**Kick-off: four-place swing-out rotor for a benchtop centrifuge**

Blood and cell-culture laboratories want to spin 50 mL and 15 mL conical tubes in the same run, with the pellet settling in the tip. We need an exchangeable four-place swing-out rotor for the centrifuge they already own.

**Use**
- One run takes eight 50 mL tubes (29.3 x 115 mm, cap 35.5 x 13) and twenty 15 mL tubes (16.9 x 120 mm, cap 23 x 10.5), full at the customary 1.2 g/mL. Staff change between sizes without tools.
- At least 3,300 x g at every tube tip at the host's top speed, 4,500 rpm.
- Nothing may touch at any angle of swing.
- 15,000 runs.
- Mass with empty tubes: 5 kg at most, for lifting and for the motor's bearings.

**Host**
- Chamber: 390 mm diameter, 170 mm high above the mouth of the motor cone, 10 mm deep below it.
- Shaft: 1:5 cone, 23 mm at its mouth and 30 mm long, then an M8 tip ending 27 mm beyond the cone. A cross pin at the mouth needs a slot 6 mm wide, 34 mm long and 5 mm deep.
- The rotor is fixed and released with the host's 6 mm hexagon key, at 10 N m or less.
- The host blocks overspeed by reading a 6 x 2 mm disc transponder under the hub, 22.5 mm from the axis.

**Environment**
- Runs at -20 to 40 °C. Washed in neutral detergent and 70% ethanol. Whatever a leaking tube wets must bear the autoclave at 121 °C.

**Making it**
- 400 rotors a year, at a works cost of 1,600 euros or less without tubes.
- The maker is a precision machine shop. There is no money for moulds, dies or casting patterns, and one fitter assembles with hand tools and a small press.

## Design

**What 4,500 rpm does to a tube carrier**

At 4,500 rpm the rotor turns at 471 rad/s. To reach 3,300 x g the tube tips must run at least 146 mm from the shaft. I put the swing axes 100 mm out and the tips 66 mm below them, so swung tips run at 166 mm: 0.166 x 471² / 9.81 = about 3,760 x g, or 3,735 x g inside the tube's 1 mm wall.

I estimate a loaded carrier at 0.73 kg, with its centre 122 mm out at speed. It pulls 0.73 x 0.122 x 471² = 19.8 kN, or 9.9 kN on each of two pivots. About 11.1 kN of that stands on the carrier's floor. These loads decide the metal parts.

**Where the caps go**

When a carrier swings level, its caps travel inward. The 15 mL caps end 46 mm from the shaft, and some hang well below the pivot. The simplest yoke is a flat cross at pivot height, but there the corner of a cap comes within about 4 mm of an arm's centreline, and an 18 mm arm needs 9 mm. Moving the pivots out by about 10 mm would clear it. That raises the carrier loads by 8% and leaves some 3 mm to the chamber wall in mid-swing.

So the yoke is a dish. Its arms pass under the caps and rise to forks that hold the pivots at 81 mm. Four bays between the arms let the lowest caps drop through.

The price is bending. Two pins at right angles pull one arm with 9.9 x √2 = 14.0 kN, far above the arm's mid-height. In an arm 18 mm wide that is 53 mm deep at 60 mm from the shaft, the carriers alone would cause about 84 MPa in bending and 15 MPa in tension. The forks' own weight adds to this, and I would expect 160 to 165 MPa at the crest. Aluminium 7075-T6 yields at about 503 MPa, and I want the mean under a third of that. But a solid blank over 97 mm thick hardens poorly inside and may yield at only some 370 MPa, a third of which is 123 MPa. So the yoke is roughed out before it is hardened, which adds a heat treatment to the cost. Even thin sections are guaranteed only about 460 MPa, a third of which is 153 MPa.

So the arms reach 5 mm below the cone's mouth, where the chamber is 10 mm deep. Along their narrow part they are at least 61 mm deep, and the carriers cause at most 71 + 13 = 84 MPa there instead of 99. That brings my estimate for the crest to about 165 x 84 / 99 = 140 MPa, still to be tested. That is an estimate only 8% under 153 MPa, so the arm's stress must also be worked out in full before release. A test piece is hardened with each batch and must reach 460 MPa before the yokes are released.

A casting needs a pattern and may hold pores. The yoke is therefore cut from bar. Its dish, bays, forks and bore are roughed out with 2 mm to spare all round, and a heat treater hardens it to T6. Then it is turned on both sides, and its bays and forks are milled with large inside radii. It is hard anodised, with the cone masked.

**Pins on the yoke, seats on the bucket**

The pivots could be studs on the carrier, dropped into open forks. But the carrier has only 10 mm of metal between its well and the outside of its lugs, and the stud's nut would stand in the well. The yoke's cheek is 14.5 mm thick, with open space behind it for a nut. So the eight pins stay in the yoke, and the bucket has plain seats that open downward. It lifts off by hand.

Each pin has a 19.9 mm journal and a 12.03 mm shank pressed into a 12 H7 hole. An M8 flange nut draws the journal's back onto the cheek. If the shoulder gave no help, the 11 mm neck would see 9,900 N x 8 mm / 131 mm³ = about 605 MPa. That is past the yield of an A4-80 bolt, about 600 MPa. The nut's pull, 25 / (0.2 x 0.008) = 15.6 kN on 95 mm², brings the neck to about 770 MPa. Hardened 17-4PH yields at about 1,070 MPa. The pins are turned, hardened and ground.

**One metal bucket, two kinds of insert**

A separate carrier for each tube size would double the stock of expensive metal parts. One bucket with exchangeable inserts serves the cost aim better.

A plastic bucket fails at the seats: 9,900 N on 19.9 x 4.1 mm is 121 MPa, and polypropylene yields near 30 MPa. Steel with the same walls would take each bucket from about 0.28 to 0.77 kg and the rotor to about 6.3 kg. The buckets are 7075-T6, turned and milled from bar.

The metal goes where the load runs. The walls below the two lugs are 4 mm thick, the others down to 1.25 mm, and the floor 4.5 mm. The 84 mm flats pass between journal ends 84.8 mm apart and guide the bucket home. A thin ring, pressed on and held by four bought dowels, covers the lugs and takes knocks against the cheeks during fitting.

**Backing the tubes**

The tubes need support under their cones. Both inserts are polypropylene, which bears the autoclave. Moulds are ruled out and the sections are thick, so they are machined.

The 50 mL insert has four 30.2 mm bores at 37 mm pitch, which leaves 1.5 mm between caps. The 15 mL insert has ten 17.3 mm bores, with at least 1 mm between caps. Its slender cones would need a cutter reaching nearly 90 mm down a bore. I split off the bottom 19 mm as a cradle, where a short cutter reaches them, and join it with two M4 screws.

**Getting on and off the cone**

A 1:5 cone has a flank slope of 0.1, so ordinary friction can hold it fast. The rotor must be pulled off as well as clamped. A captive sleeve nut does both. Downward, its flange presses on a washer; 8 N m gives about 8 / (0.2 x 0.008) = 5 kN. Upward, the flange meets a collar screwed into the hub and jacks the yoke off.

The nut floats 8 mm, so it rides up on the shaft's tip while the yoke descends. The 5 mm drive slot is then already about 2 mm over the cross pin before the nut has to be turned.

**Order of assembly**

1. Pot the transponder under the hub and read it.
2. Press in the pins from the bays. Hold each with the 6 mm key and tighten its nut to 25 N m with threadlocker.
3. Drop in the washer and rotor nut, and screw the collar over them with threadlocker. Balance the yoke.
4. Press the rings onto the buckets and drive the dowels. Screw the cradles under the 15 mL inserts.
5. Grease the pins, hang carriers matched by weight, and lower the inserts with like ones opposite.

**Check against the brief**

- Tubes: met, eight and twenty. Inserts and buckets lift out by hand.
- 3,300 x g: met, about 3,760 at the tips nearest the shaft.
- No contact in the swing: to be tested at speed. On drawn sizes nothing touches, but a level bucket's rim clears the side of its bay by only about 0.3 mm, or 0.1 mm at the end of its sideways play. A level 15 mL cap clears an arm's edge by about 1.6 mm, and by just under 1 mm if all play adds up. Tolerances and the forks' bending at speed could use up that 0.1 mm, so both must be worked out before release and the rim turned smaller if they do. Larger caps could foul, so the instructions must bar them.
- Chamber: met. The swept diameter is about 364 mm in mid-swing and 353 mm at speed. Caps rise to about 150 mm in mid-swing. Below the cone's mouth the arms reach 5 mm, and a bucket's corner dips about 0.4 mm.
- Mass: met, 4.3 kg estimated.
- Key torque: 5 to 8 N m planned; release from the cone is to be tested.
- Overspeed block: the pocket takes the specified transponder; reading by the host is to be tested.
- Temperature, cleaning and autoclave: materials chosen for them; repeated cycles to be tested. Polypropylene turns brittle near 0 °C, so loaded inserts and tubes must be spun at -20 °C too. Tubes must be bought with polypropylene caps, since HDPE ones soften.
- 15,000 runs: missed so far. Local stress at the pin holes, bucket seats, arm edges and pin necks exceeds a third of yield. That keeps the rotor light, but a crack there could throw a loaded carrier. Before release, peak stresses must be worked out against the fatigue strength at 15,000 runs, weak places thickened within the swing's clearances and the 0.7 kg that the mass limit leaves, the pull on pins and arms worked out again if a carrier gains weight, and the service life proved by an overspeed and cycling test. The model still lacks these thickenings.
- Cost: not costed, so 1,600 euros isn't shown; parts, heat treatment and fitting must be priced for 400 a year. The shared bucket, machined inserts and bought nuts, dowels, washer and screws serve it.
- Fitter's tools: not shown yet. Whether a small press reaches the pins inside a 100 mm bay must be tried on the first yoke.

design.py (build123d, millimetres) builds the pieces and their assembly, and ends with product, the parts list, where each made piece names the folder of its shop programs. Its other words: bodies: what moves as one, the first standing still; joins: how the copies of a body hold; joints: a tree, each at 0 in the pose drawn; holds_by: the pair that keeps a setting, or hand, or load; stops: copies that meet at the end of a range; order: each copy with the way it comes from, and how far; show: about six seconds of the product at work; stands: false if it is held, hung or bolted down; comes_out: pulls right out; hosted: borne by the machine named in part_of; part_of: the larger machine; yearly: how many are made in a year; spec: the ratings, loads, sizes and flows of such a product; turn: leaves its place by turning.

FILE: design.py
"""Four-place swing-out centrifuge rotor with buckets and inserts for 50 mL and 15 mL conical tubes."""

from math import cos, radians, sin, sqrt, tan

from build123d import *


# Swing
RPM, RCF = 4500, 3735
PIN_LOAD, FLOOR_LOAD = 9900, 11100  # N on a pin and on a bucket's floor at top speed, with tubes full at 1.2 g/mL
PIVOT_R, PIVOT_Z = 100, 81
TIP_Z = 15  # where the tubes end
BAYS = [45, 135, 225, 315]

# Yoke
YOKE_R, YOKE_H, YOKE_CHAMFER = 127, 92, 1
FORK_Z = 75  # lower edge of the fork tips
SKIRT_R, SKIRT_Z0, SKIRT_Z1, SKIRT_BLEND = 101, 25.5, 42, 2
FOOT_R, FOOT_Z = 60, -5  # the underside deepens the arms where they bend most
RECESS_R = 30  # inside it the hub's face stays level with the cone's mouth
DISH_R, DISH_Z, DISH_LIP = 95, 55.5, 3
KNEE_R, KNEE_SLOPE, KNEE_BLEND = 58, 22, 90  # the arms rise gently, close under the swung caps
DISH_BEND_R, DISH_BLEND = 85, 25
DISH = [(DISH_R, YOKE_H, DISH_LIP), (DISH_BEND_R, DISH_Z + (DISH_BEND_R - KNEE_R) * tan(radians(KNEE_SLOPE)), DISH_BLEND), (KNEE_R, DISH_Z, KNEE_BLEND)]
BAY_R, BAY_EDGE = 50, 1.5
ARM_W, BAY_END = 18, 36  # the bay's end clears the swinging caps
CHEEK = 14.5
CHEEK_Y = BAY_R + CHEEK
NOTCH_R, NOTCH_BLEND = 103, 12
PIN_HOLE_D, PIN_HOLE_LEAD = 12, 1  # H7, and the chamfer that clears the pin's root

# Hub
BOSS_D, BOSS_Z, BOSS_BLEND = 31, 58.5, 1.5
COLLAR_THREAD, COLLAR_PITCH, COLLAR_TAP_L, COLLAR_DRILL_L = 20, 1, 8, 9.5
CHAMBER_D, CHAMBER_Z = 16.4, 44.5  # centres the washer
SHAFT_HOLE_D = 9
CONE_D, CONE_TAPER, CONE_Z = 23, 1 / 5, 30  # seat for the motor shaft's 1:5 cone
CONE_TOP_D = CONE_D - CONE_TAPER * CONE_Z
DOG_W, DOG_L, DOG_H = 6, 34, 5  # slot for the shaft's cross pin
TAG_D, TAG_T, TAG_PLAY, TAG_R = 6, 2, 0.2, 22.5  # identification tag, potted in the underside
TAG_AT = (TAG_R * cos(radians(45)), TAG_R * sin(radians(45)))

# Trunnion pin: the journal's back is the shoulder that the nut draws onto the cheek
JOURNAL_D, JOURNAL_L, JOURNAL_EDGE = 19.9, 7.6, 1.5
PIN_SHANK_D, PIN_SHANK_L = 12.03, 13  # pressed into the cheek
PIN_NECK_D, PIN_NECK_L, PIN_ROOT = 11, 4.5, 1.5  # keeps the bearing load off the hole's mouth
PIN_SOCKET_L, PIN_PILOT_L = 4, 5  # a hexagon key holds the pin against its nut
PIN_L = 22.8
M8, M8_PITCH, M8_RELIEF_D, M8_RELIEF_W = 8, 1.25, 6.4, 2.5
M8_LEAD, M8_CORE_D, RELIEF_ROOT = 0.9, 6.8, 1
THREAD_Z = PIN_SHANK_L + M8_RELIEF_W
EDGE = 0.5

# Flange nut, DIN 6923 M8
NUT_AF, NUT_H, NUT_FLANGE_D, NUT_FLANGE_T = 13, 8, 17.9, 1.2

# Bucket: two lugs on its thick walls hold the open seats; the flats below them run between the journals and lead it home
BODY_D, BODY_W, BODY_BLEND = 89.5, 84, 20
BODY_L, BODY_FOOT = 86, 8
RIM_D, RIM_H, RIM_EDGE = 99, 9, 1.5
LAND_D, LAND_H, BODY_ROOT = 96, 3, 5
LUG_W, LUG_H, LUG_BLEND, NECK_STEP = 36, 22, 10, 0.2  # between the lugs the neck is a step thicker than the body
SEAT_W, SEAT_Y, SEAT_ROOT, SEAT_FLARE, SEAT_FLARE_H = 20, 42.2, 1.5, 2.5, 6
WELL_D, WELL_X, WELL_Y, WELL_FLOOR, WELL_FOOT = 87, 81.5, 76, 4.5, 10
LEDGE_D, LEDGE_H = 92.5, 3  # the insert's plate floats in this recess

# Carrier ring: pressed onto the bucket's land and dowelled to its lugs, it takes the knocks against the cheeks
RING_D, RING_H, RING_EDGE = 99, 26, 0.4
RING_BORE, RING_PLAY = LAND_D - 0.06, 0.2  # the play is round the journals, which bear in the lugs
RIM_Z = PIVOT_Z + RING_H / 2
DOWEL_D, DOWEL_L, DOWEL_SUNK, DOWEL_HOLE_L = 2, 5, 0.1, 5.6  # ISO 2338, behind the cheeks
DOWEL_ANGLE, DOWEL_DROP = 17.5, 5  # from the pivot axis, and below it
DOWELS = [Rot(Z=side + turn * DOWEL_ANGLE) * Pos(RING_D / 2, 0, -DOWEL_DROP) * Rot(Y=-90) for side in (90, 270) for turn in (1, -1)]  # z points inward

# Inserts: they stand on the bucket's floor, flush with its rim, and are cut away outside to save weight
TOP_Z = RIM_Z + RIM_H
INSERT_L = RIM_H + BODY_L - WELL_FLOOR
INSERT_PLAY = 0.25  # a side
PLATE_D, PLATE_T = LEDGE_D - 2 * INSERT_PLAY, 2.5
STEM_15, STEM_50, STEM_H = 5, 10, 12  # with the tubes out, the stem between their bores lifts the insert
GUIDE_D, GUIDE_15, WAIST_D = 68, 10, 44
CRADLE_T = 19  # the 15 mL insert's base is a piece of its own, so that a short cutter reaches its slender cones
SPOOL_L = INSERT_L - CRADLE_T
M4, M4_L, M4_HEAD_D, M4_HOLE_D, M4_CORE_D, M4_TAP_L, M4_DRILL_L, M4_SUNK = 4, 30, 8.96, 4.2, 3.3, 13, 15.5, 0.3  # ISO 10642
CRADLE_SCREWS = [(0, 14), (0, -14)]
GUIDE_50, LOBE_WALL, LOBE_BLEND, CORE_D = 6, 1.5, 11, 19  # a wall backs each 50 mL tube all the way down
LEAD_IN, DRAIN_D = 0.6, 4
PITCH_50 = 37
PLACES_50 = [(i * PITCH_50 / 2, j * PITCH_50 / 2) for i, j in ((1, 1), (-1, 1), (-1, -1), (1, -1))]
PLACES_15 = [(12, 0), (-12, 0)] + [(i * x, j * y) for x, y in ((31.5, 14), (12, 28.5)) for i in (1, -1) for j in (1, -1)]
BORE_50, BORE_15 = 30.2, 17.3  # standard holes for 50 mL and 15 mL conical tubes
LOBE_R = BORE_50 / 2 + LOBE_WALL
HOLLOW_R = PITCH_50 / 2 + sqrt((LOBE_R + LOBE_BLEND)**2 - (PITCH_50 / 2)**2)
HOLLOWS = [(HOLLOW_R, 0), (0, HOLLOW_R), (-HOLLOW_R, 0), (0, -HOLLOW_R)]  # centres of the blends between the lobes

# Standard conical tubes: across, length with cap, cone, neck thread; cap across and high
TUBE_50, LENGTH_50, CONE_50, NECK_50, CAP_50, CAP_H_50 = 29.3, 115, 15, 32.5, 35.5, 13
TUBE_15, LENGTH_15, CONE_15, NECK_15, CAP_15, CAP_H_15 = 16.9, 120, 22, 20, 23, 10.5
FLOOR_50, TIP_15 = 82, 2
TIP_50 = TUBE_50 / 2 - CONE_50 * tan(radians(FLOOR_50 / 2))
SLOPE_50, SLOPE_15 = (TUBE_50 / 2 - TIP_50) / CONE_50, (TUBE_15 / 2 - TIP_15) / CONE_15  # each floor has its tube's own cone
APEX_50, APEX_15 = TIP_Z - TIP_50 / SLOPE_50 - TOP_Z, TIP_Z - TIP_15 / SLOPE_15 - TOP_Z
TUBE_WALL, CAP_T, CAP_EDGE, NECK_L, NECK_PITCH = 1, 1.2, 1, 8, 3

# Rotor nut: a sleeve that screws onto the M8 tip of the motor shaft, over an ISO 7089 washer
WASHER_D, WASHER_BORE, WASHER_T = 16, 8.4, 1.6
SLEEVE_Z = CHAMBER_Z + WASHER_T
SLEEVE_D, SLEEVE_H = 13, 37
SLEEVE_FLANGE_D, SLEEVE_FLANGE_T = 16, 3
SLEEVE_TAP_L, SLEEVE_DRILL_L = 14, 20
FLUTES, FLUTE_D, FLUTE_DEPTH, FLUTE_L, FLUTE_LAND = 8, 6, 0.7, 15, 2
SOCKET_AF, SOCKET_L = 6, 8  # for a hexagon key

# Collar
COLLAR_D, COLLAR_H, COLLAR_CHAMFER = 30, 3, 1
COLLAR_NECK_D, COLLAR_NECK_H, COLLAR_BORE = 16.5, 2, 13.2
SPIGOT_L, SPIGOT_RELIEF_D, SPIGOT_RELIEF_W = 6.5, 18.5, 2  # a short fine thread that bears only the jacking force
WRENCH_D, WRENCH_R = 2.5, 12
FREE_LIFT = 8  # the rotor nut floats so far that the drive slot finds its pin before the thread can start
ROOF = SLEEVE_Z + SLEEVE_FLANGE_T + FREE_LIFT - BOSS_Z  # where the nut's flange meets the collar and jacks the yoke off its cone

UP = (Align.CENTER, Align.CENTER, Align.MIN)
DOWN = (Align.CENTER, Align.CENTER, Align.MAX)


def make_yoke():
    """A turned dish; four bays along x and y leave four arms, each notched into two cheeks."""
    with BuildPart() as yoke:
        with BuildSketch(Plane.XZ) as dish:
            Polygon((0, 0), (RECESS_R, 0), (RECESS_R - FOOT_Z, FOOT_Z), (FOOT_R, FOOT_Z), (SKIRT_R, SKIRT_Z0), (SKIRT_R, SKIRT_Z1), (YOKE_R, FORK_Z), (YOKE_R, YOKE_H - YOKE_CHAMFER),
                    (YOKE_R - YOKE_CHAMFER, YOKE_H), *[(r, z) for r, z, blend in DISH], (BOSS_D / 2, DISH_Z), (BOSS_D / 2, BOSS_Z), (0, BOSS_Z), align=None)
            for r, z, radius in ((RECESS_R, 0, SKIRT_BLEND), (SKIRT_R, SKIRT_Z1, SKIRT_BLEND), *DISH, (BOSS_D / 2, DISH_Z, BOSS_BLEND)):
                fillet(dish.vertices().sort_by_distance((r, z))[0], radius)
        revolve(axis=Axis.Z)
        with BuildSketch(Plane.XY.offset(FOOT_Z)):
            with PolarLocations(0, 4):
                add(bay_outline())
        extrude(amount=YOKE_H - FOOT_Z, mode=Mode.SUBTRACT)
        floor_edges = yoke.faces().filter_by(Plane.XY).filter_by_position(Axis.Z, DISH_Z - 0.1, DISH_Z + 0.1).edges()
        fillet(floor_edges.filter_by(lambda e: e.geom_type == GeomType.CIRCLE and abs(e.radius - BAY_END) < 0.01), BAY_EDGE)
        with BuildSketch(mode=Mode.PRIVATE) as notch:
            Polygon(*notch_outline(), align=None)
            fillet(notch.vertices().sort_by_distance((0, 0))[:2], NOTCH_BLEND)
        with BuildSketch():
            with PolarLocations(0, 4):
                add(notch.sketch)
        extrude(amount=YOKE_H, mode=Mode.SUBTRACT)
        for plane in (Plane.XZ, Plane.YZ):
            with BuildSketch(plane):
                with Locations((PIVOT_R, PIVOT_Z), (-PIVOT_R, PIVOT_Z)):
                    Circle(PIN_HOLE_D / 2)
            extrude(amount=CHEEK_Y, both=True, mode=Mode.SUBTRACT)
        mouths = yoke.edges().filter_by(GeomType.CIRCLE).filter_by(lambda e: abs(e.radius - PIN_HOLE_D / 2) < 0.01)
        chamfer(mouths.group_by(lambda e: e.arc_center.length)[0], PIN_HOLE_LEAD)
        core, tapped = (COLLAR_THREAD - COLLAR_PITCH) / 2, BOSS_Z - COLLAR_TAP_L
        with BuildSketch(Plane.XZ):
            Polygon((0, 0), (CONE_D / 2, 0), (CONE_TOP_D / 2, CONE_Z), (SHAFT_HOLE_D / 2, CONE_Z), (SHAFT_HOLE_D / 2, CHAMBER_Z), (CHAMBER_D / 2, CHAMBER_Z),
                    (CHAMBER_D / 2, BOSS_Z - COLLAR_DRILL_L), (core, BOSS_Z - COLLAR_DRILL_L), (core, tapped), (COLLAR_THREAD / 2, tapped),
                    (COLLAR_THREAD / 2, BOSS_Z), (0, BOSS_Z), align=None)
        revolve(axis=Axis.Z, mode=Mode.SUBTRACT)
        with BuildSketch():
            SlotOverall(DOG_L, DOG_W, rotation=-45)
        extrude(amount=DOG_H, mode=Mode.SUBTRACT)
        with Locations(TAG_AT):
            Cylinder((TAG_D + TAG_PLAY) / 2, TAG_T, align=UP, mode=Mode.SUBTRACT)
    return yoke.part


def bay_outline():
    """The bay along +x: two cheeks, then the flanks of two arms."""
    apex = ARM_W / sqrt(2)
    with BuildSketch() as bay:
        Polygon((apex, 0), (apex + BAY_R, -BAY_R), (YOKE_R, -BAY_R), (YOKE_R, BAY_R), (apex + BAY_R, BAY_R), align=None)
        fillet(bay.vertices().group_by(Axis.X)[1], BAY_R)
        fillet(bay.vertices().group_by(Axis.X)[0], BAY_END)
    return bay.sketch


def notch_outline():
    """The notch in the end of the arm that lies between +x and +y."""
    back = NOTCH_R / cos(radians(45)) - CHEEK_Y
    return [(back, CHEEK_Y), (YOKE_R, CHEEK_Y), (CHEEK_Y, YOKE_R), (CHEEK_Y, back)]


def make_pin():
    """Built from its shoulder on the cheek; the thread points along +z."""
    journal, neck, shank, relief, tip = JOURNAL_D / 2, PIN_NECK_D / 2, PIN_SHANK_D / 2, M8_RELIEF_D / 2, M8 / 2
    neck_end, relief_end = PIN_NECK_L - (shank - neck), THREAD_Z - (tip - relief)
    with BuildPart() as pin:
        with BuildSketch(Plane.XZ) as profile:
            Polygon((0, -JOURNAL_L), (journal, -JOURNAL_L), (journal, 0), (neck, 0), (neck, neck_end), (shank, PIN_NECK_L), (shank, PIN_SHANK_L - EDGE),
                    (shank - EDGE, PIN_SHANK_L), (relief, PIN_SHANK_L), (relief, relief_end), (tip, THREAD_Z), (tip, PIN_L - M8_LEAD), (tip - M8_LEAD, PIN_L), (0, PIN_L), align=None)
            for r, z, radius in ((journal, -JOURNAL_L, JOURNAL_EDGE), (neck, 0, PIN_ROOT), (neck, neck_end, PIN_ROOT), (relief, PIN_SHANK_L, RELIEF_ROOT), (relief, relief_end, RELIEF_ROOT)):
                fillet(profile.vertices().sort_by_distance((r, z))[0], radius)
        revolve(axis=Axis.Z)
        with BuildSketch(Plane.XY.offset(-JOURNAL_L)):
            RegularPolygon(SOCKET_AF / 2, 6, major_radius=False)
        extrude(amount=PIN_SOCKET_L, mode=Mode.SUBTRACT)
        with Locations((0, 0, -JOURNAL_L)):
            Cylinder(SOCKET_AF / 2, PIN_PILOT_L, align=UP, mode=Mode.SUBTRACT)
    return pin.part


def make_nut():
    with BuildPart() as nut:
        with BuildSketch():
            RegularPolygon(NUT_AF / 2, 6, major_radius=False)
        extrude(amount=NUT_H)
        Cone(0.475 * NUT_AF + NUT_H * tan(radians(60)), 0.475 * NUT_AF, NUT_H, align=UP, mode=Mode.INTERSECT)
        Cylinder(NUT_FLANGE_D / 2, NUT_FLANGE_T, align=UP)
        with Locations((0, 0, NUT_FLANGE_T)):
            Cone(NUT_FLANGE_D / 2, NUT_AF / 2, NUT_FLANGE_T, align=UP)
        Cylinder(M8 / 2, NUT_H, align=UP, mode=Mode.SUBTRACT)
    return nut.part


def flatted(d, x, y, grow):
    """A circle with four blended flats."""
    with BuildSketch() as outline:
        Circle(d / 2 + grow)
        Rectangle(x + 2 * grow, y + 2 * grow, mode=Mode.INTERSECT)
        fillet(outline.vertices(), BODY_BLEND + grow)
    return outline.sketch


def body_outline(grow=0):
    return flatted(BODY_D, BODY_W, BODY_W, grow)


def well_outline(grow=0):
    return flatted(WELL_D, WELL_X, WELL_Y, grow)


def seat_outline(grow=0):
    """Round the pivot, open and flared downward."""
    r, mouth = SEAT_W / 2 + grow, -RING_H / 2
    with BuildSketch() as seat:
        with BuildLine():
            half = Polyline((r, 0), (r, mouth + SEAT_FLARE_H), (r + 2 * SEAT_FLARE, mouth - SEAT_FLARE_H), (0, mouth - SEAT_FLARE_H))
            mirror(half, Plane.YZ)
            CenterArc((0, 0), r, 0, 180)
        make_face()
    return seat.sketch


def make_ring():
    """Built round the pivot axis, y."""
    with BuildPart() as ring:
        Cylinder(RING_D / 2, RING_H)
        Hole(RING_BORE / 2)
        chamfer(ring.edges().filter_by(GeomType.CIRCLE), RING_EDGE)
        extrude(Plane.XZ * seat_outline(RING_PLAY), amount=RING_D, both=True, mode=Mode.SUBTRACT)
        with Locations(*DOWELS):
            Cylinder(DOWEL_D / 2, DOWEL_HOLE_L, align=UP, mode=Mode.SUBTRACT)
    return ring.part


def make_dowel():
    with BuildPart() as dowel:
        Cylinder(DOWEL_D / 2, DOWEL_L, align=UP)
    return dowel.part


def make_bucket():
    """Built from the rim's underside."""
    with BuildPart(mode=Mode.PRIVATE) as below_lugs:
        with BuildSketch(Plane.XY.offset(-LUG_H)):
            Circle(RIM_D)
            add(body_outline(), mode=Mode.SUBTRACT)
        extrude(amount=-BODY_L)
        fillet(below_lugs.faces().sort_by(Axis.Z)[-1].inner_wires()[0].edges(), BODY_ROOT)
    with BuildPart(mode=Mode.PRIVATE) as between_lugs:
        with BuildSketch(Plane.XY.offset(-LAND_H)):
            Circle(RIM_D)
            add(body_outline(NECK_STEP + LUG_BLEND), mode=Mode.SUBTRACT)
            Rectangle(LUG_W + 2 * LUG_BLEND, 3 * RIM_D, mode=Mode.SUBTRACT)
            offset(amount=LUG_BLEND)
        extrude(amount=-BODY_L)
        fillet(between_lugs.edges().group_by(Axis.Z)[-1], BODY_ROOT)
    with BuildPart(mode=Mode.PRIVATE) as seat:
        extrude(Pos(0, -SEAT_Y, PIVOT_Z - RIM_Z) * (Plane.XZ * seat_outline()), amount=RIM_D, dir=(0, -1, 0))
        fillet(seat.edges().group_by(Axis.Y)[-1], SEAT_ROOT)
    with BuildPart(mode=Mode.PRIVATE) as well:
        extrude(Pos(0, 0, RIM_H) * well_outline(), amount=-INSERT_L)
        fillet(well.edges().group_by(Axis.Z)[0], WELL_FOOT)
    with BuildPart() as bucket:
        Cylinder(LAND_D / 2, BODY_L, align=DOWN)
        add([below_lugs.part, between_lugs.part], mode=Mode.SUBTRACT)
        fillet(bucket.edges().group_by(Axis.Z)[0], BODY_FOOT)
        Cylinder(RIM_D / 2, RIM_H, align=UP)
        fillet(bucket.edges().group_by(Axis.Z)[-1], RIM_EDGE)
        with PolarLocations(0, 2):
            add(seat.part, mode=Mode.SUBTRACT)
        with Locations(*[Pos(0, 0, PIVOT_Z - RIM_Z) * place for place in DOWELS]):
            Cylinder(DOWEL_D / 2, DOWEL_HOLE_L, align=UP, mode=Mode.SUBTRACT)
        add(well.part, mode=Mode.SUBTRACT)
        with Locations((0, 0, RIM_H)):
            Hole(LEDGE_D / 2, LEDGE_H)
    return bucket.part


def tube_hole(bore, slope, apex):
    """Lead-in, bore, cone and drain, from the insert's top face."""
    r, drain = bore / 2, DRAIN_D / 2
    with BuildPart() as hole:
        with BuildSketch(Plane.XZ):
            Polygon((0, -INSERT_L), (drain, -INSERT_L), (drain, apex + drain / slope), (r, apex + r / slope), (r, -LEAD_IN), (r + LEAD_IN, 0), (0, 0), align=None)
        revolve(axis=Axis.Z)
    return hole.part


def insert_top(stem):
    with BuildPart() as top:
        Cylinder(PLATE_D / 2, PLATE_T, align=DOWN)
        Cylinder(stem / 2, STEM_H, align=UP)
        chamfer(top.edges().group_by(Axis.Z)[-1], EDGE)
    return top.part


def make_insert_50():
    """Built from its top face: four lobes round a hollow core, under a guide whose flats key them in the well."""
    with BuildPart() as insert:
        extrude(well_outline(-INSERT_PLAY), amount=-INSERT_L)
        fillet(insert.edges().group_by(Axis.Z)[0], WELL_FOOT)
        with BuildSketch(Plane.XY.offset(-GUIDE_50)):
            Circle(PLATE_D)
            Polygon(*[place for pair in zip(HOLLOWS, PLACES_50) for place in pair], align=None, mode=Mode.SUBTRACT)
            with Locations(*PLACES_50):
                Circle(LOBE_R, mode=Mode.SUBTRACT)
            with Locations(*HOLLOWS):
                Circle(LOBE_BLEND)
            Circle(CORE_D / 2)
        extrude(amount=-INSERT_L, mode=Mode.SUBTRACT)
        add(insert_top(STEM_50))
        with Locations(*PLACES_50):
            add(tube_hole(BORE_50, SLOPE_50, APEX_50), mode=Mode.SUBTRACT)
    return insert.part


def make_insert_15():
    """Built from its top face: a spool whose waist passes inside the eight outer tubes."""
    with BuildPart() as insert:
        Cylinder(GUIDE_D / 2, GUIDE_15, align=DOWN)
        Cylinder(WAIST_D / 2, SPOOL_L, align=DOWN)
        add(insert_top(STEM_15))
        with Locations(*PLACES_15):
            CounterSinkHole(BORE_15 / 2, BORE_15 / 2 + LEAD_IN, SPOOL_L, counter_sink_angle=90)
        with Locations(*[(x, y, -SPOOL_L) for x, y in CRADLE_SCREWS]):
            Cylinder(M4 / 2, M4_TAP_L, align=UP, mode=Mode.SUBTRACT)
            Cylinder(M4_CORE_D / 2, M4_DRILL_L, align=UP, mode=Mode.SUBTRACT)
    return insert.part


def make_cradle():
    """Built from its underside."""
    with BuildPart() as cradle:
        extrude(well_outline(-INSERT_PLAY), amount=CRADLE_T)
        fillet(cradle.edges().group_by(Axis.Z)[0], WELL_FOOT)
        with Locations(*[(x, y, INSERT_L) for x, y in PLACES_15]):
            add(tube_hole(BORE_15, SLOPE_15, APEX_15), mode=Mode.SUBTRACT)
        with Locations(*[Pos(x, y) * Rot(X=180) for x, y in CRADLE_SCREWS]):
            CounterSinkHole(M4_HOLE_D / 2, M4_HEAD_D / 2 + M4_SUNK, counter_sink_angle=90)
    return cradle.part


def make_cradle_screw():
    with BuildPart() as screw:
        Cylinder(M4 / 2, M4_L, align=DOWN)
        Cone(M4 / 2, M4_HEAD_D / 2, (M4_HEAD_D - M4) / 2, align=DOWN)
        with BuildSketch():
            RegularPolygon(1.25, 6, major_radius=False)
        extrude(amount=-M4 / 2, mode=Mode.SUBTRACT)
    return screw.part


def make_tube(d, length, cone, tip, neck):
    """Built from its tip."""
    r, top = d / 2, length - CAP_T
    with BuildPart() as tube:
        with BuildSketch(Plane.XZ):
            Polygon((0, 0), (tip, 0), (r, cone), (r, top - NECK_L), (neck / 2, top - NECK_L), (neck / 2, top), (r - TUBE_WALL, top),
                    (r - TUBE_WALL, cone + TUBE_WALL / 2), (tip - TUBE_WALL / 2, TUBE_WALL), (0, TUBE_WALL), align=None)
        revolve(axis=Axis.Z)
    return tube.part


def make_cap(d, height, neck):
    """Built from the face that seals on the tube's rim."""
    with BuildPart() as cap:
        with Locations((0, 0, CAP_T)):
            Cylinder(d / 2, height, align=DOWN)
        fillet(cap.edges().group_by(Axis.Z)[-1], CAP_EDGE)
        Cylinder(neck / 2, height, align=DOWN, mode=Mode.SUBTRACT)
    return cap.part


def make_rotor_nut():
    """Built from the face that bears on the washer."""
    r, core = SLEEVE_D / 2, M8_CORE_D / 2
    with BuildPart() as sleeve:
        with BuildSketch(Plane.XZ):
            Polygon((M8 / 2, 0), (SLEEVE_FLANGE_D / 2, 0), (SLEEVE_FLANGE_D / 2, SLEEVE_FLANGE_T), (r, SLEEVE_FLANGE_T), (r, SLEEVE_H - EDGE), (r - EDGE, SLEEVE_H),
                    (SOCKET_AF / 2, SLEEVE_H), (SOCKET_AF / 2, SLEEVE_DRILL_L + (core - SOCKET_AF / 2) * tan(radians(20))), (core, SLEEVE_DRILL_L),
                    (core, SLEEVE_TAP_L), (M8 / 2, SLEEVE_TAP_L), align=None)
        revolve(axis=Axis.Z)
        with BuildSketch(Plane.XY.offset(SLEEVE_H - FLUTE_LAND)):
            with PolarLocations(r + FLUTE_D / 2 - FLUTE_DEPTH, FLUTES):
                Circle(FLUTE_D / 2)
        extrude(amount=-FLUTE_L, mode=Mode.SUBTRACT)
        with BuildSketch(Plane.XY.offset(SLEEVE_H)):
            RegularPolygon(SOCKET_AF / 2, 6, major_radius=False)
        extrude(amount=-SOCKET_L, mode=Mode.SUBTRACT)
    return sleeve.part


def make_collar():
    """Built from its seat on the hub."""
    r, neck, thread, top = COLLAR_D / 2, COLLAR_NECK_D / 2, COLLAR_THREAD / 2, COLLAR_H + COLLAR_NECK_H
    with BuildPart() as collar:
        with BuildSketch(Plane.XZ):
            Polygon((COLLAR_BORE / 2, ROOF), (CHAMBER_D / 2, ROOF), (CHAMBER_D / 2, -SPIGOT_L), (SPIGOT_RELIEF_D / 2, -SPIGOT_L),
                    (thread, thread - SPIGOT_RELIEF_D / 2 - SPIGOT_L), (thread, -SPIGOT_RELIEF_W), (SPIGOT_RELIEF_D / 2, -SPIGOT_RELIEF_W), (SPIGOT_RELIEF_D / 2, 0), (r, 0),
                    (r, COLLAR_H - COLLAR_CHAMFER), (r - COLLAR_CHAMFER, COLLAR_H), (neck, COLLAR_H), (neck, top - EDGE), (neck - EDGE, top), (COLLAR_BORE / 2, top), align=None)
        revolve(axis=Axis.Z)
        with Locations((WRENCH_R, 0, COLLAR_H), (-WRENCH_R, 0, COLLAR_H)):
            Hole(WRENCH_D / 2, COLLAR_H)
    return collar.part


def make_washer():
    with BuildPart() as washer:
        Cylinder(WASHER_D / 2, WASHER_T, align=UP)
        Hole(WASHER_BORE / 2)
    return washer.part


def make_tag():
    with BuildPart() as tag:
        Cylinder(TAG_D / 2, TAG_T, align=UP)
    return tag.part


# Places: each bay's x points outward, and its y lies along the pivot
MOUTH = Pos(0, 0, -FOOT_Z)  # heights count from the cone's mouth, and the arms' underside lies on the floor
HUB = MOUTH * Rot(Z=BAYS[0])
BAY = [MOUTH * Rot(Z=angle) * Pos(PIVOT_R, 0) for angle in BAYS]
PINS = [bay * Pos(0, side * BAY_R, PIVOT_Z) * Rot(X=-90 * side) for bay in BAY for side in (1, -1)]
RING_DOWELS = [bay * Pos(0, 0, PIVOT_Z) * place * Pos(0, 0, DOWEL_SUNK) for bay in BAY for place in DOWELS]
CRADLES = [bay * Pos(0, 0, TOP_Z - INSERT_L) for bay in BAY[0::2]]
TUBES_15 = [bay * Pos(x, y, TIP_Z) for bay in BAY[0::2] for x, y in PLACES_15]
TUBES_50 = [bay * Pos(x, y, TIP_Z) for bay in BAY[1::2] for x, y in PLACES_50]

if __name__ == "__main__":
    pin, nut, ring, dowel, cradle, cradle_screw = make_pin(), make_nut(), make_ring(), make_dowel(), make_cradle(), make_cradle_screw()
    bucket, insert_15, insert_50 = make_bucket(), make_insert_15(), make_insert_50()
    tube_15, cap_15 = make_tube(TUBE_15, LENGTH_15, CONE_15, TIP_15, NECK_15), make_cap(CAP_15, CAP_H_15, NECK_15)
    tube_50, cap_50 = make_tube(TUBE_50, LENGTH_50, CONE_50, TIP_50, NECK_50), make_cap(CAP_50, CAP_H_50, NECK_50)
    assembly = Compound(children=[
        HUB * make_yoke(),  # Yoke-1
        *[place * pin for place in PINS],  # Trunnion pin
        *[place * Pos(0, 0, CHEEK) * nut for place in PINS],  # Flange nut
        MOUTH * Pos(0, 0, CHAMBER_Z) * make_washer(),  # Thrust washer-1
        MOUTH * Pos(0, 0, SLEEVE_Z) * make_rotor_nut(),  # Rotor nut-1
        HUB * Pos(0, 0, BOSS_Z) * make_collar(),  # Collar-1
        HUB * Pos(*TAG_AT) * make_tag(),  # Tag-1
        *[bay * Pos(0, 0, PIVOT_Z) * ring for bay in BAY],  # Carrier ring
        *[bay * Pos(0, 0, RIM_Z) * bucket for bay in BAY],  # Bucket
        *[place * dowel for place in RING_DOWELS],  # Dowel
        *[bay * Pos(0, 0, TOP_Z) * insert_15 for bay in BAY[0::2]],  # Insert 15
        *[place * cradle for place in CRADLES],  # Cradle
        *[place * Pos(x, y, M4_SUNK) * Rot(X=180) * cradle_screw for place in CRADLES for x, y in CRADLE_SCREWS],  # Cradle screw
        *[bay * Pos(0, 0, TOP_Z) * insert_50 for bay in BAY[1::2]],  # Insert 50
        *[place * tube_15 for place in TUBES_15],  # Tube 15
        *[place * Pos(0, 0, LENGTH_15 - CAP_T) * cap_15 for place in TUBES_15],  # Cap 15
        *[place * tube_50 for place in TUBES_50],  # Tube 50
        *[place * Pos(0, 0, LENGTH_50 - CAP_T) * cap_50 for place in TUBES_50],  # Cap 50
    ])

# Bay 1 and 3 carry the 15 mL inserts, bay 2 and 4 the 50 mL ones
INSERTS = ["Insert 15-1", "Insert 50-1", "Insert 15-2", "Insert 50-2"]
INSERT_COPIES = [[insert, *([f"Cradle-{k // 2 + 1}", f"Cradle screw-{k + 1}", f"Cradle screw-{k + 2}"] if "15" in insert else [])] for k, insert in enumerate(INSERTS)]
DOWELS_OF = {n: {f"Dowel-{k + 1}": RING_DOWELS[k] for k in range((n - 1) * len(DOWELS), n * len(DOWELS))} for n in (1, 2, 3, 4)}
WARE = {INSERTS[k]: [(f"Tube {ml}-{n}", f"Cap {ml}-{n}") for n in range(k // 2 * count + 1, (k // 2 + 1) * count + 1)]
        for k, (ml, count) in enumerate([(15, len(PLACES_15)), (50, len(PLACES_50))] * 2)}
CAPPED = [pair for pairs in WARE.values() for pair in pairs]
Z_UP, Z_DOWN = [0, 0, 1], [0, 0, -1]
BUCKET_LIFT, INSERT_LIFT, TUBE_LIFT = 90, 95, 95
FREE_TURN = round(360 * FREE_LIFT / M8_PITCH)


def point(place, x=0, y=0, z=0):
    return [round(v, 3) for v in (place * Pos(x, y, z)).position]


def way(place, x=0, y=0, z=0):
    return point(Rot(*place.orientation), x, y, z)


def thread(male, d, pitch, z0, z1):
    return {"male": male, "d": d, "pitch": pitch, "from": [0, 0, z0], "to": [0, 0, z1]}


def tube_and_cap(ml, length, neck, tube_grams, cap_grams):
    """Autoclavable ware: the cap is polypropylene, like its tube."""
    top = length - CAP_T
    return {f"Tube {ml}": {"bought": f"conical centrifuge tube {ml} mL", "material": "PP medical", "finish": "clear", "grams": tube_grams, "prop": True,
                           "threads": [thread(True, neck, NECK_PITCH, top - NECK_L, top)]},
            f"Cap {ml}": {"bought": f"screw cap of a conical centrifuge tube {ml} mL", "material": "PP medical", "finish": "#93dcc4 plastic", "grams": cap_grams, "prop": True,
                          "threads": [thread(False, neck, NECK_PITCH, -NECK_L, 0)]}}


def carried(act, grip, start, end):
    """A move against weight alone; on the way down it runs by itself."""
    joint, copy, at, weight = grip
    force = weight if end > start else -weight
    return {"act": act, "joint": joint, "from": start, "to": end, "grip": copy, "at": at, "hold": "Yoke-1", "by": [], "curve": [[start, force], [end, force]], "source": "worked"}


# Where a hand takes hold: joint, copy, place and the weight that it carries in N
BUCKET_GRIP = ("carrier 4.slide", "Bucket-4", point(BAY[3], x=RIM_D / 2, z=RIM_Z + RIM_H / 2), 4.8)
INSERT_GRIP = ("insert 4", "Insert 50-2", point(BAY[3], x=STEM_50 / 2, z=TOP_Z + STEM_H / 2), 1.8)
CAP_50_GRIP = ("tube 50-5", "Cap 50-5", point(TUBES_50[4], x=CAP_50 / 2, z=LENGTH_50 - CAP_H_50 / 2), 0.13)
NUT_GRIP = {"joint": "rotor nut", "grip": "Rotor nut-1", "at": point(MOUTH, x=SLEEVE_D / 2, z=SLEEVE_Z + SLEEVE_H - FLUTE_LAND / 2), "hold": "Yoke-1"}

product = {
    "name": "Four-place swing-out centrifuge rotor",
    "yearly": 400,
    "part_of": "benchtop centrifuge",
    "stands": False,
    "pieces": {
        "Yoke": {"folder": "yoke", "material": "aluminium 7075-T6", "finish": "black anodised",
                 "threads": [thread(False, COLLAR_THREAD, COLLAR_PITCH, BOSS_Z - COLLAR_TAP_L, BOSS_Z)]},
        "Trunnion pin": {"folder": "trunnion_pin", "material": "stainless steel 17-4PH", "finish": "stainless steel",
                         "threads": [thread(True, M8, M8_PITCH, THREAD_Z, PIN_L)]},
        "Carrier ring": {"folder": "carrier_ring", "material": "aluminium 7075-T6", "finish": "black anodised"},
        "Bucket": {"folder": "bucket", "material": "aluminium 7075-T6", "finish": "#cbc3ae anodised"},
        "Insert 15": {"folder": "insert_15", "material": "PP", "finish": "#cdc5b2 plastic"},
        "Cradle": {"folder": "cradle", "material": "PP", "finish": "#cdc5b2 plastic"},
        "Insert 50": {"folder": "insert_50", "material": "PP", "finish": "#cdc5b2 plastic"},
        "Rotor nut": {"folder": "rotor_nut", "material": "stainless steel 316", "finish": "stainless steel",
                      "threads": [thread(False, M8, M8_PITCH, 0, SLEEVE_TAP_L)]},
        "Collar": {"folder": "collar", "material": "stainless steel 303", "finish": "stainless steel",
                   "threads": [thread(True, COLLAR_THREAD, COLLAR_PITCH, -SPIGOT_L, -SPIGOT_RELIEF_W)]},
        "Flange nut": {"bought": "flange nut M8, smooth, stainless A4-80, DIN 6923", "material": "stainless steel 316", "finish": "stainless steel", "grams": 8,
                       "threads": [thread(False, M8, M8_PITCH, 0, NUT_H)]},
        "Thrust washer": {"bought": "ISO7089 M8", "material": "stainless steel 304", "finish": "stainless steel"},
        "Dowel": {"bought": "ISO2338 2x5", "material": "stainless steel 303", "finish": "stainless steel"},
        "Cradle screw": {"bought": "ISO10642 M4x30", "material": "stainless steel 304", "finish": "stainless steel"},
        "Tag": {"bought": "passive RFID disc tag 6 x 2, on-metal, autoclavable", "material": "PPS-GF40", "finish": "black plastic", "grams": 0.1},
        **tube_and_cap(15, LENGTH_15, NECK_15, 5.5, 1.2),
        **tube_and_cap(50, LENGTH_50, NECK_50, 10, 3),
    },
    "bodies": {
        "axis": ["Thrust washer-1"],
        "yoke": ["Yoke-1", "Collar-1", "Tag-1", *[f"{name}-{n}" for name in ("Trunnion pin", "Flange nut") for n in range(1, len(PINS) + 1)]],
        "rotor nut": ["Rotor nut-1"],
        **{f"bucket {n}": [f"Bucket-{n}", f"Carrier ring-{n}", *DOWELS_OF[n]] for n in (1, 2, 3, 4)},
        **{f"insert {n}": copies for n, copies in enumerate(INSERT_COPIES, 1)},
        **{tube.lower(): [tube, cap] for tube, cap in CAPPED},
    },
    "joins": [
        ["Tag-1", "Yoke-1", "glue"],
        ["Collar-1", "Yoke-1", "glue"],  # threadlocker in a tightened thread
        *[[f"Trunnion pin-{n}", "Yoke-1", "press"] for n in range(1, len(PINS) + 1)],
        *[[f"Flange nut-{n}", f"Trunnion pin-{n}", "glue"] for n in range(1, len(PINS) + 1)],  # threadlocker; the nuts clamp the cheeks, at 25 N m
        *[[copy, f"Bucket-{n}", "press"] for n in (1, 2, 3, 4) for copy in (f"Carrier ring-{n}", *DOWELS_OF[n])],
    ],
    "joints": [
        {"name": "spin", "type": "hinge", "on": "axis", "moves": "yoke", "at": point(MOUTH, z=CONE_Z), "axis": Z_UP, "hosted": True},
        # The range is the nut's lift in the hub; for two more turns it raises the whole rotor off the shaft
        {"name": "rotor nut", "type": "screw", "on": "yoke", "moves": "rotor nut", "at": point(MOUTH, z=SLEEVE_Z), "axis": Z_UP, "pitch": M8_PITCH,
         "range": [0, FREE_TURN], "hosted": True},
        # The swing has no stop: the spin holds a carrier level, and its weight brings it back
        *[{"name": f"carrier {n}", "type": "turn-slide", "on": "yoke", "moves": f"bucket {n}", "at": point(bay, z=PIVOT_Z), "axis": Z_UP, "about": way(bay, y=-1),
           "range": {"slide": [0, BUCKET_LIFT], "turn": [0, 90]}, "comes_out": True, "holds_by": "load"} for n, bay in enumerate(BAY, 1)],
        *[{"name": f"insert {n}", "type": "slide", "on": f"bucket {n}", "moves": f"insert {n}", "at": point(bay, z=RIM_Z), "axis": Z_UP, "range": [0, INSERT_LIFT],
           "comes_out": True} for n, bay in enumerate(BAY, 1)],
        *[{"name": tube.lower(), "type": "slide", "on": f"insert {n}", "moves": tube.lower(), "at": point(bay, x, y, TIP_Z), "axis": Z_UP, "range": [0, TUBE_LIFT], "comes_out": True}
          for n, (bay, insert, places) in enumerate(zip(BAY, INSERTS, [PLACES_15, PLACES_50] * 2), 1) for (tube, cap), (x, y) in zip(WARE[insert], places)],
    ],
    "stops": [
        {"joint": "rotor nut", "at": 0, "between": ["Rotor nut-1", "Thrust washer-1"]},
        {"joint": "rotor nut", "at": FREE_TURN, "between": ["Rotor nut-1", "Collar-1"]},
        *[{"joint": f"insert {n}", "at": 0, "between": [foot, f"Bucket-{n}"]} for n, foot in enumerate(["Cradle-1", "Insert 50-1", "Cradle-2", "Insert 50-2"], 1)],
    ],
    "order": [
        {"put": ["Yoke-1"]},
        {"put": ["Tag-1"], "from": Z_DOWN, "travel": 10},
        *[step for n, place in enumerate(PINS, 1) for step in (
            {"put": [f"Trunnion pin-{n}"], "path": [way(place, z=-30), [0, 0, 40]]},
            {"put": [f"Flange nut-{n}"], "from": way(place, z=1), "travel": 40})],
        {"put": ["Thrust washer-1"], "from": Z_UP, "travel": 60},
        {"put": ["Rotor nut-1"], "from": Z_UP, "travel": 70},
        {"put": ["Collar-1"], "from": Z_UP, "travel": 50},
        *[{"group": f"carrier {n}", "steps": [{"put": [f"Bucket-{n}"]}, {"put": [f"Carrier ring-{n}"], "from": Z_DOWN, "travel": BUCKET_LIFT},
                                              *({"put": [copy], "from": way(place, z=-1), "travel": 10} for copy, place in DOWELS_OF[n].items())]} for n in (1, 2, 3, 4)],
        {"put": [f"@carrier {n}" for n in (1, 2, 3, 4)], "from": Z_UP, "travel": BUCKET_LIFT},
        *[{"group": f"cradled {spool}", "steps": [{"put": [spool]}, {"put": [base], "from": Z_DOWN, "travel": 10}, {"put": screws, "from": Z_DOWN, "travel": 35}]}
          for spool, base, *screws in INSERT_COPIES[0::2]],
        {"put": [*(f"@cradled {spool}" for spool in INSERTS[0::2]), *INSERTS[1::2]], "from": Z_UP, "travel": INSERT_LIFT},
        *[{"group": f"capped {tube}", "steps": [{"put": [tube]}, {"put": [cap], "from": Z_UP, "travel": 15}]} for tube, cap in CAPPED],
        {"put": [f"@capped {tube}" for tube, cap in CAPPED], "from": Z_UP, "travel": TUBE_LIFT},
    ],
    "show": [
        {"move": {"spin": 270, **{f"carrier {n}.turn": 90 for n in (1, 2, 3, 4)}}, "seconds": 2},
        {"move": {"spin": 810}, "seconds": 2, "steady": True},
        {"move": {"spin": 1080, **{f"carrier {n}.turn": 0 for n in (1, 2, 3, 4)}}, "seconds": 2},
    ],
    "spec": {
        # It runs from -20 to 40 C; 121 C is the autoclave, for the rotor's pieces apart and the tubes with their caps loosened
        "rpm": RPM, "rcf": RCF, "range_c": [-20, 121], "meets": ["water", "ethanol", "autoclave"], "wetted": ["Tube 50-1", "Cap 50-1", "Tube 15-1", "Cap 15-1"],
        "mates": [["Insert 50-1", "tube 50 hole"], ["Insert 15-1", "tube 15 hole"]],
        "grams": 4300,
        "loads": [*[{"on": f"Trunnion pin-{n}", "newtons": PIN_LOAD, "way": way(BAY[(n - 1) // 2], x=1), "at": point(place, z=-JOURNAL_L / 2)} for n, place in enumerate(PINS, 1)],
                  *[{"on": "Bucket-4", "newtons": FLOOR_LOAD / len(PLACES_50), "way": Z_DOWN, "at": point(BAY[3], x, y, TOP_Z - INSERT_L)} for x, y in PLACES_50]],
        "acts": [
            {"act": "rotor fix", **NUT_GRIP, "from": FREE_TURN, "to": 0, "by": [["Rotor nut-1", "Thrust washer-1"], "thread and cone of the motor shaft"],
             "curve": [[FREE_TURN, 20], [40, 30], [20, 2500], [0, 6000]], "source": "worked; 5 to 8 N m with the key"},
            carried("bucket hang", BUCKET_GRIP, BUCKET_LIFT, 0),
            carried("lower the insert", INSERT_GRIP, INSERT_LIFT, 0),
            carried("tube into hole", CAP_50_GRIP, TUBE_LIFT, 0),
            {"act": "lift the base to check the swing", "joint": "carrier 4.turn", "from": 0, "to": 90, "grip": "Bucket-4", "at": point(BAY[3], x=-BODY_W / 2, z=RIM_Z - BODY_L + 12),
             "hold": "Yoke-1", "by": [["Bucket-4", "Trunnion pin-7"], ["Bucket-4", "Trunnion pin-8"]],
             "curve": [[0, 0.05], [30, 0.85], [60, 1.4], [90, 1.6]], "source": "worked"},
            {"act": "index the rotor", "joint": "spin", "from": 0, "to": 90, "grip": "Rotor nut-1", "at": NUT_GRIP["at"],
             "by": ["drag of the motor's bearings"], "curve": [[0, 30], [5, 20], [90, 20]], "source": "estimated"},
            carried("tube from hole", CAP_50_GRIP, 0, TUBE_LIFT),
            carried("lift the insert out", INSERT_GRIP, 0, INSERT_LIFT),
            carried("lift the bucket out", BUCKET_GRIP, 0, BUCKET_LIFT),
            {"act": "rotor release", **NUT_GRIP, "from": 0, "to": FREE_TURN,
             "by": [["Rotor nut-1", "Thrust washer-1"], ["Rotor nut-1", "Collar-1"], "thread and cone of the motor shaft"],
             "curve": [[0, 4500], [20, 1900], [40, 30], [FREE_TURN - 10, 20], [FREE_TURN, 1500]], "source": "worked; the last rise jacks the yoke off its cone"},
            {"act": "lift", "mate": "motor shaft", "from": 0, "to": 50, "grip": "Yoke-1", "at": point(MOUTH, y=-NOTCH_R, z=YOKE_H - 4), "by": [],
             "curve": [[0, 42], [50, 42]], "source": "worked; with carriers and empty tubes"},
        ],
    },
}
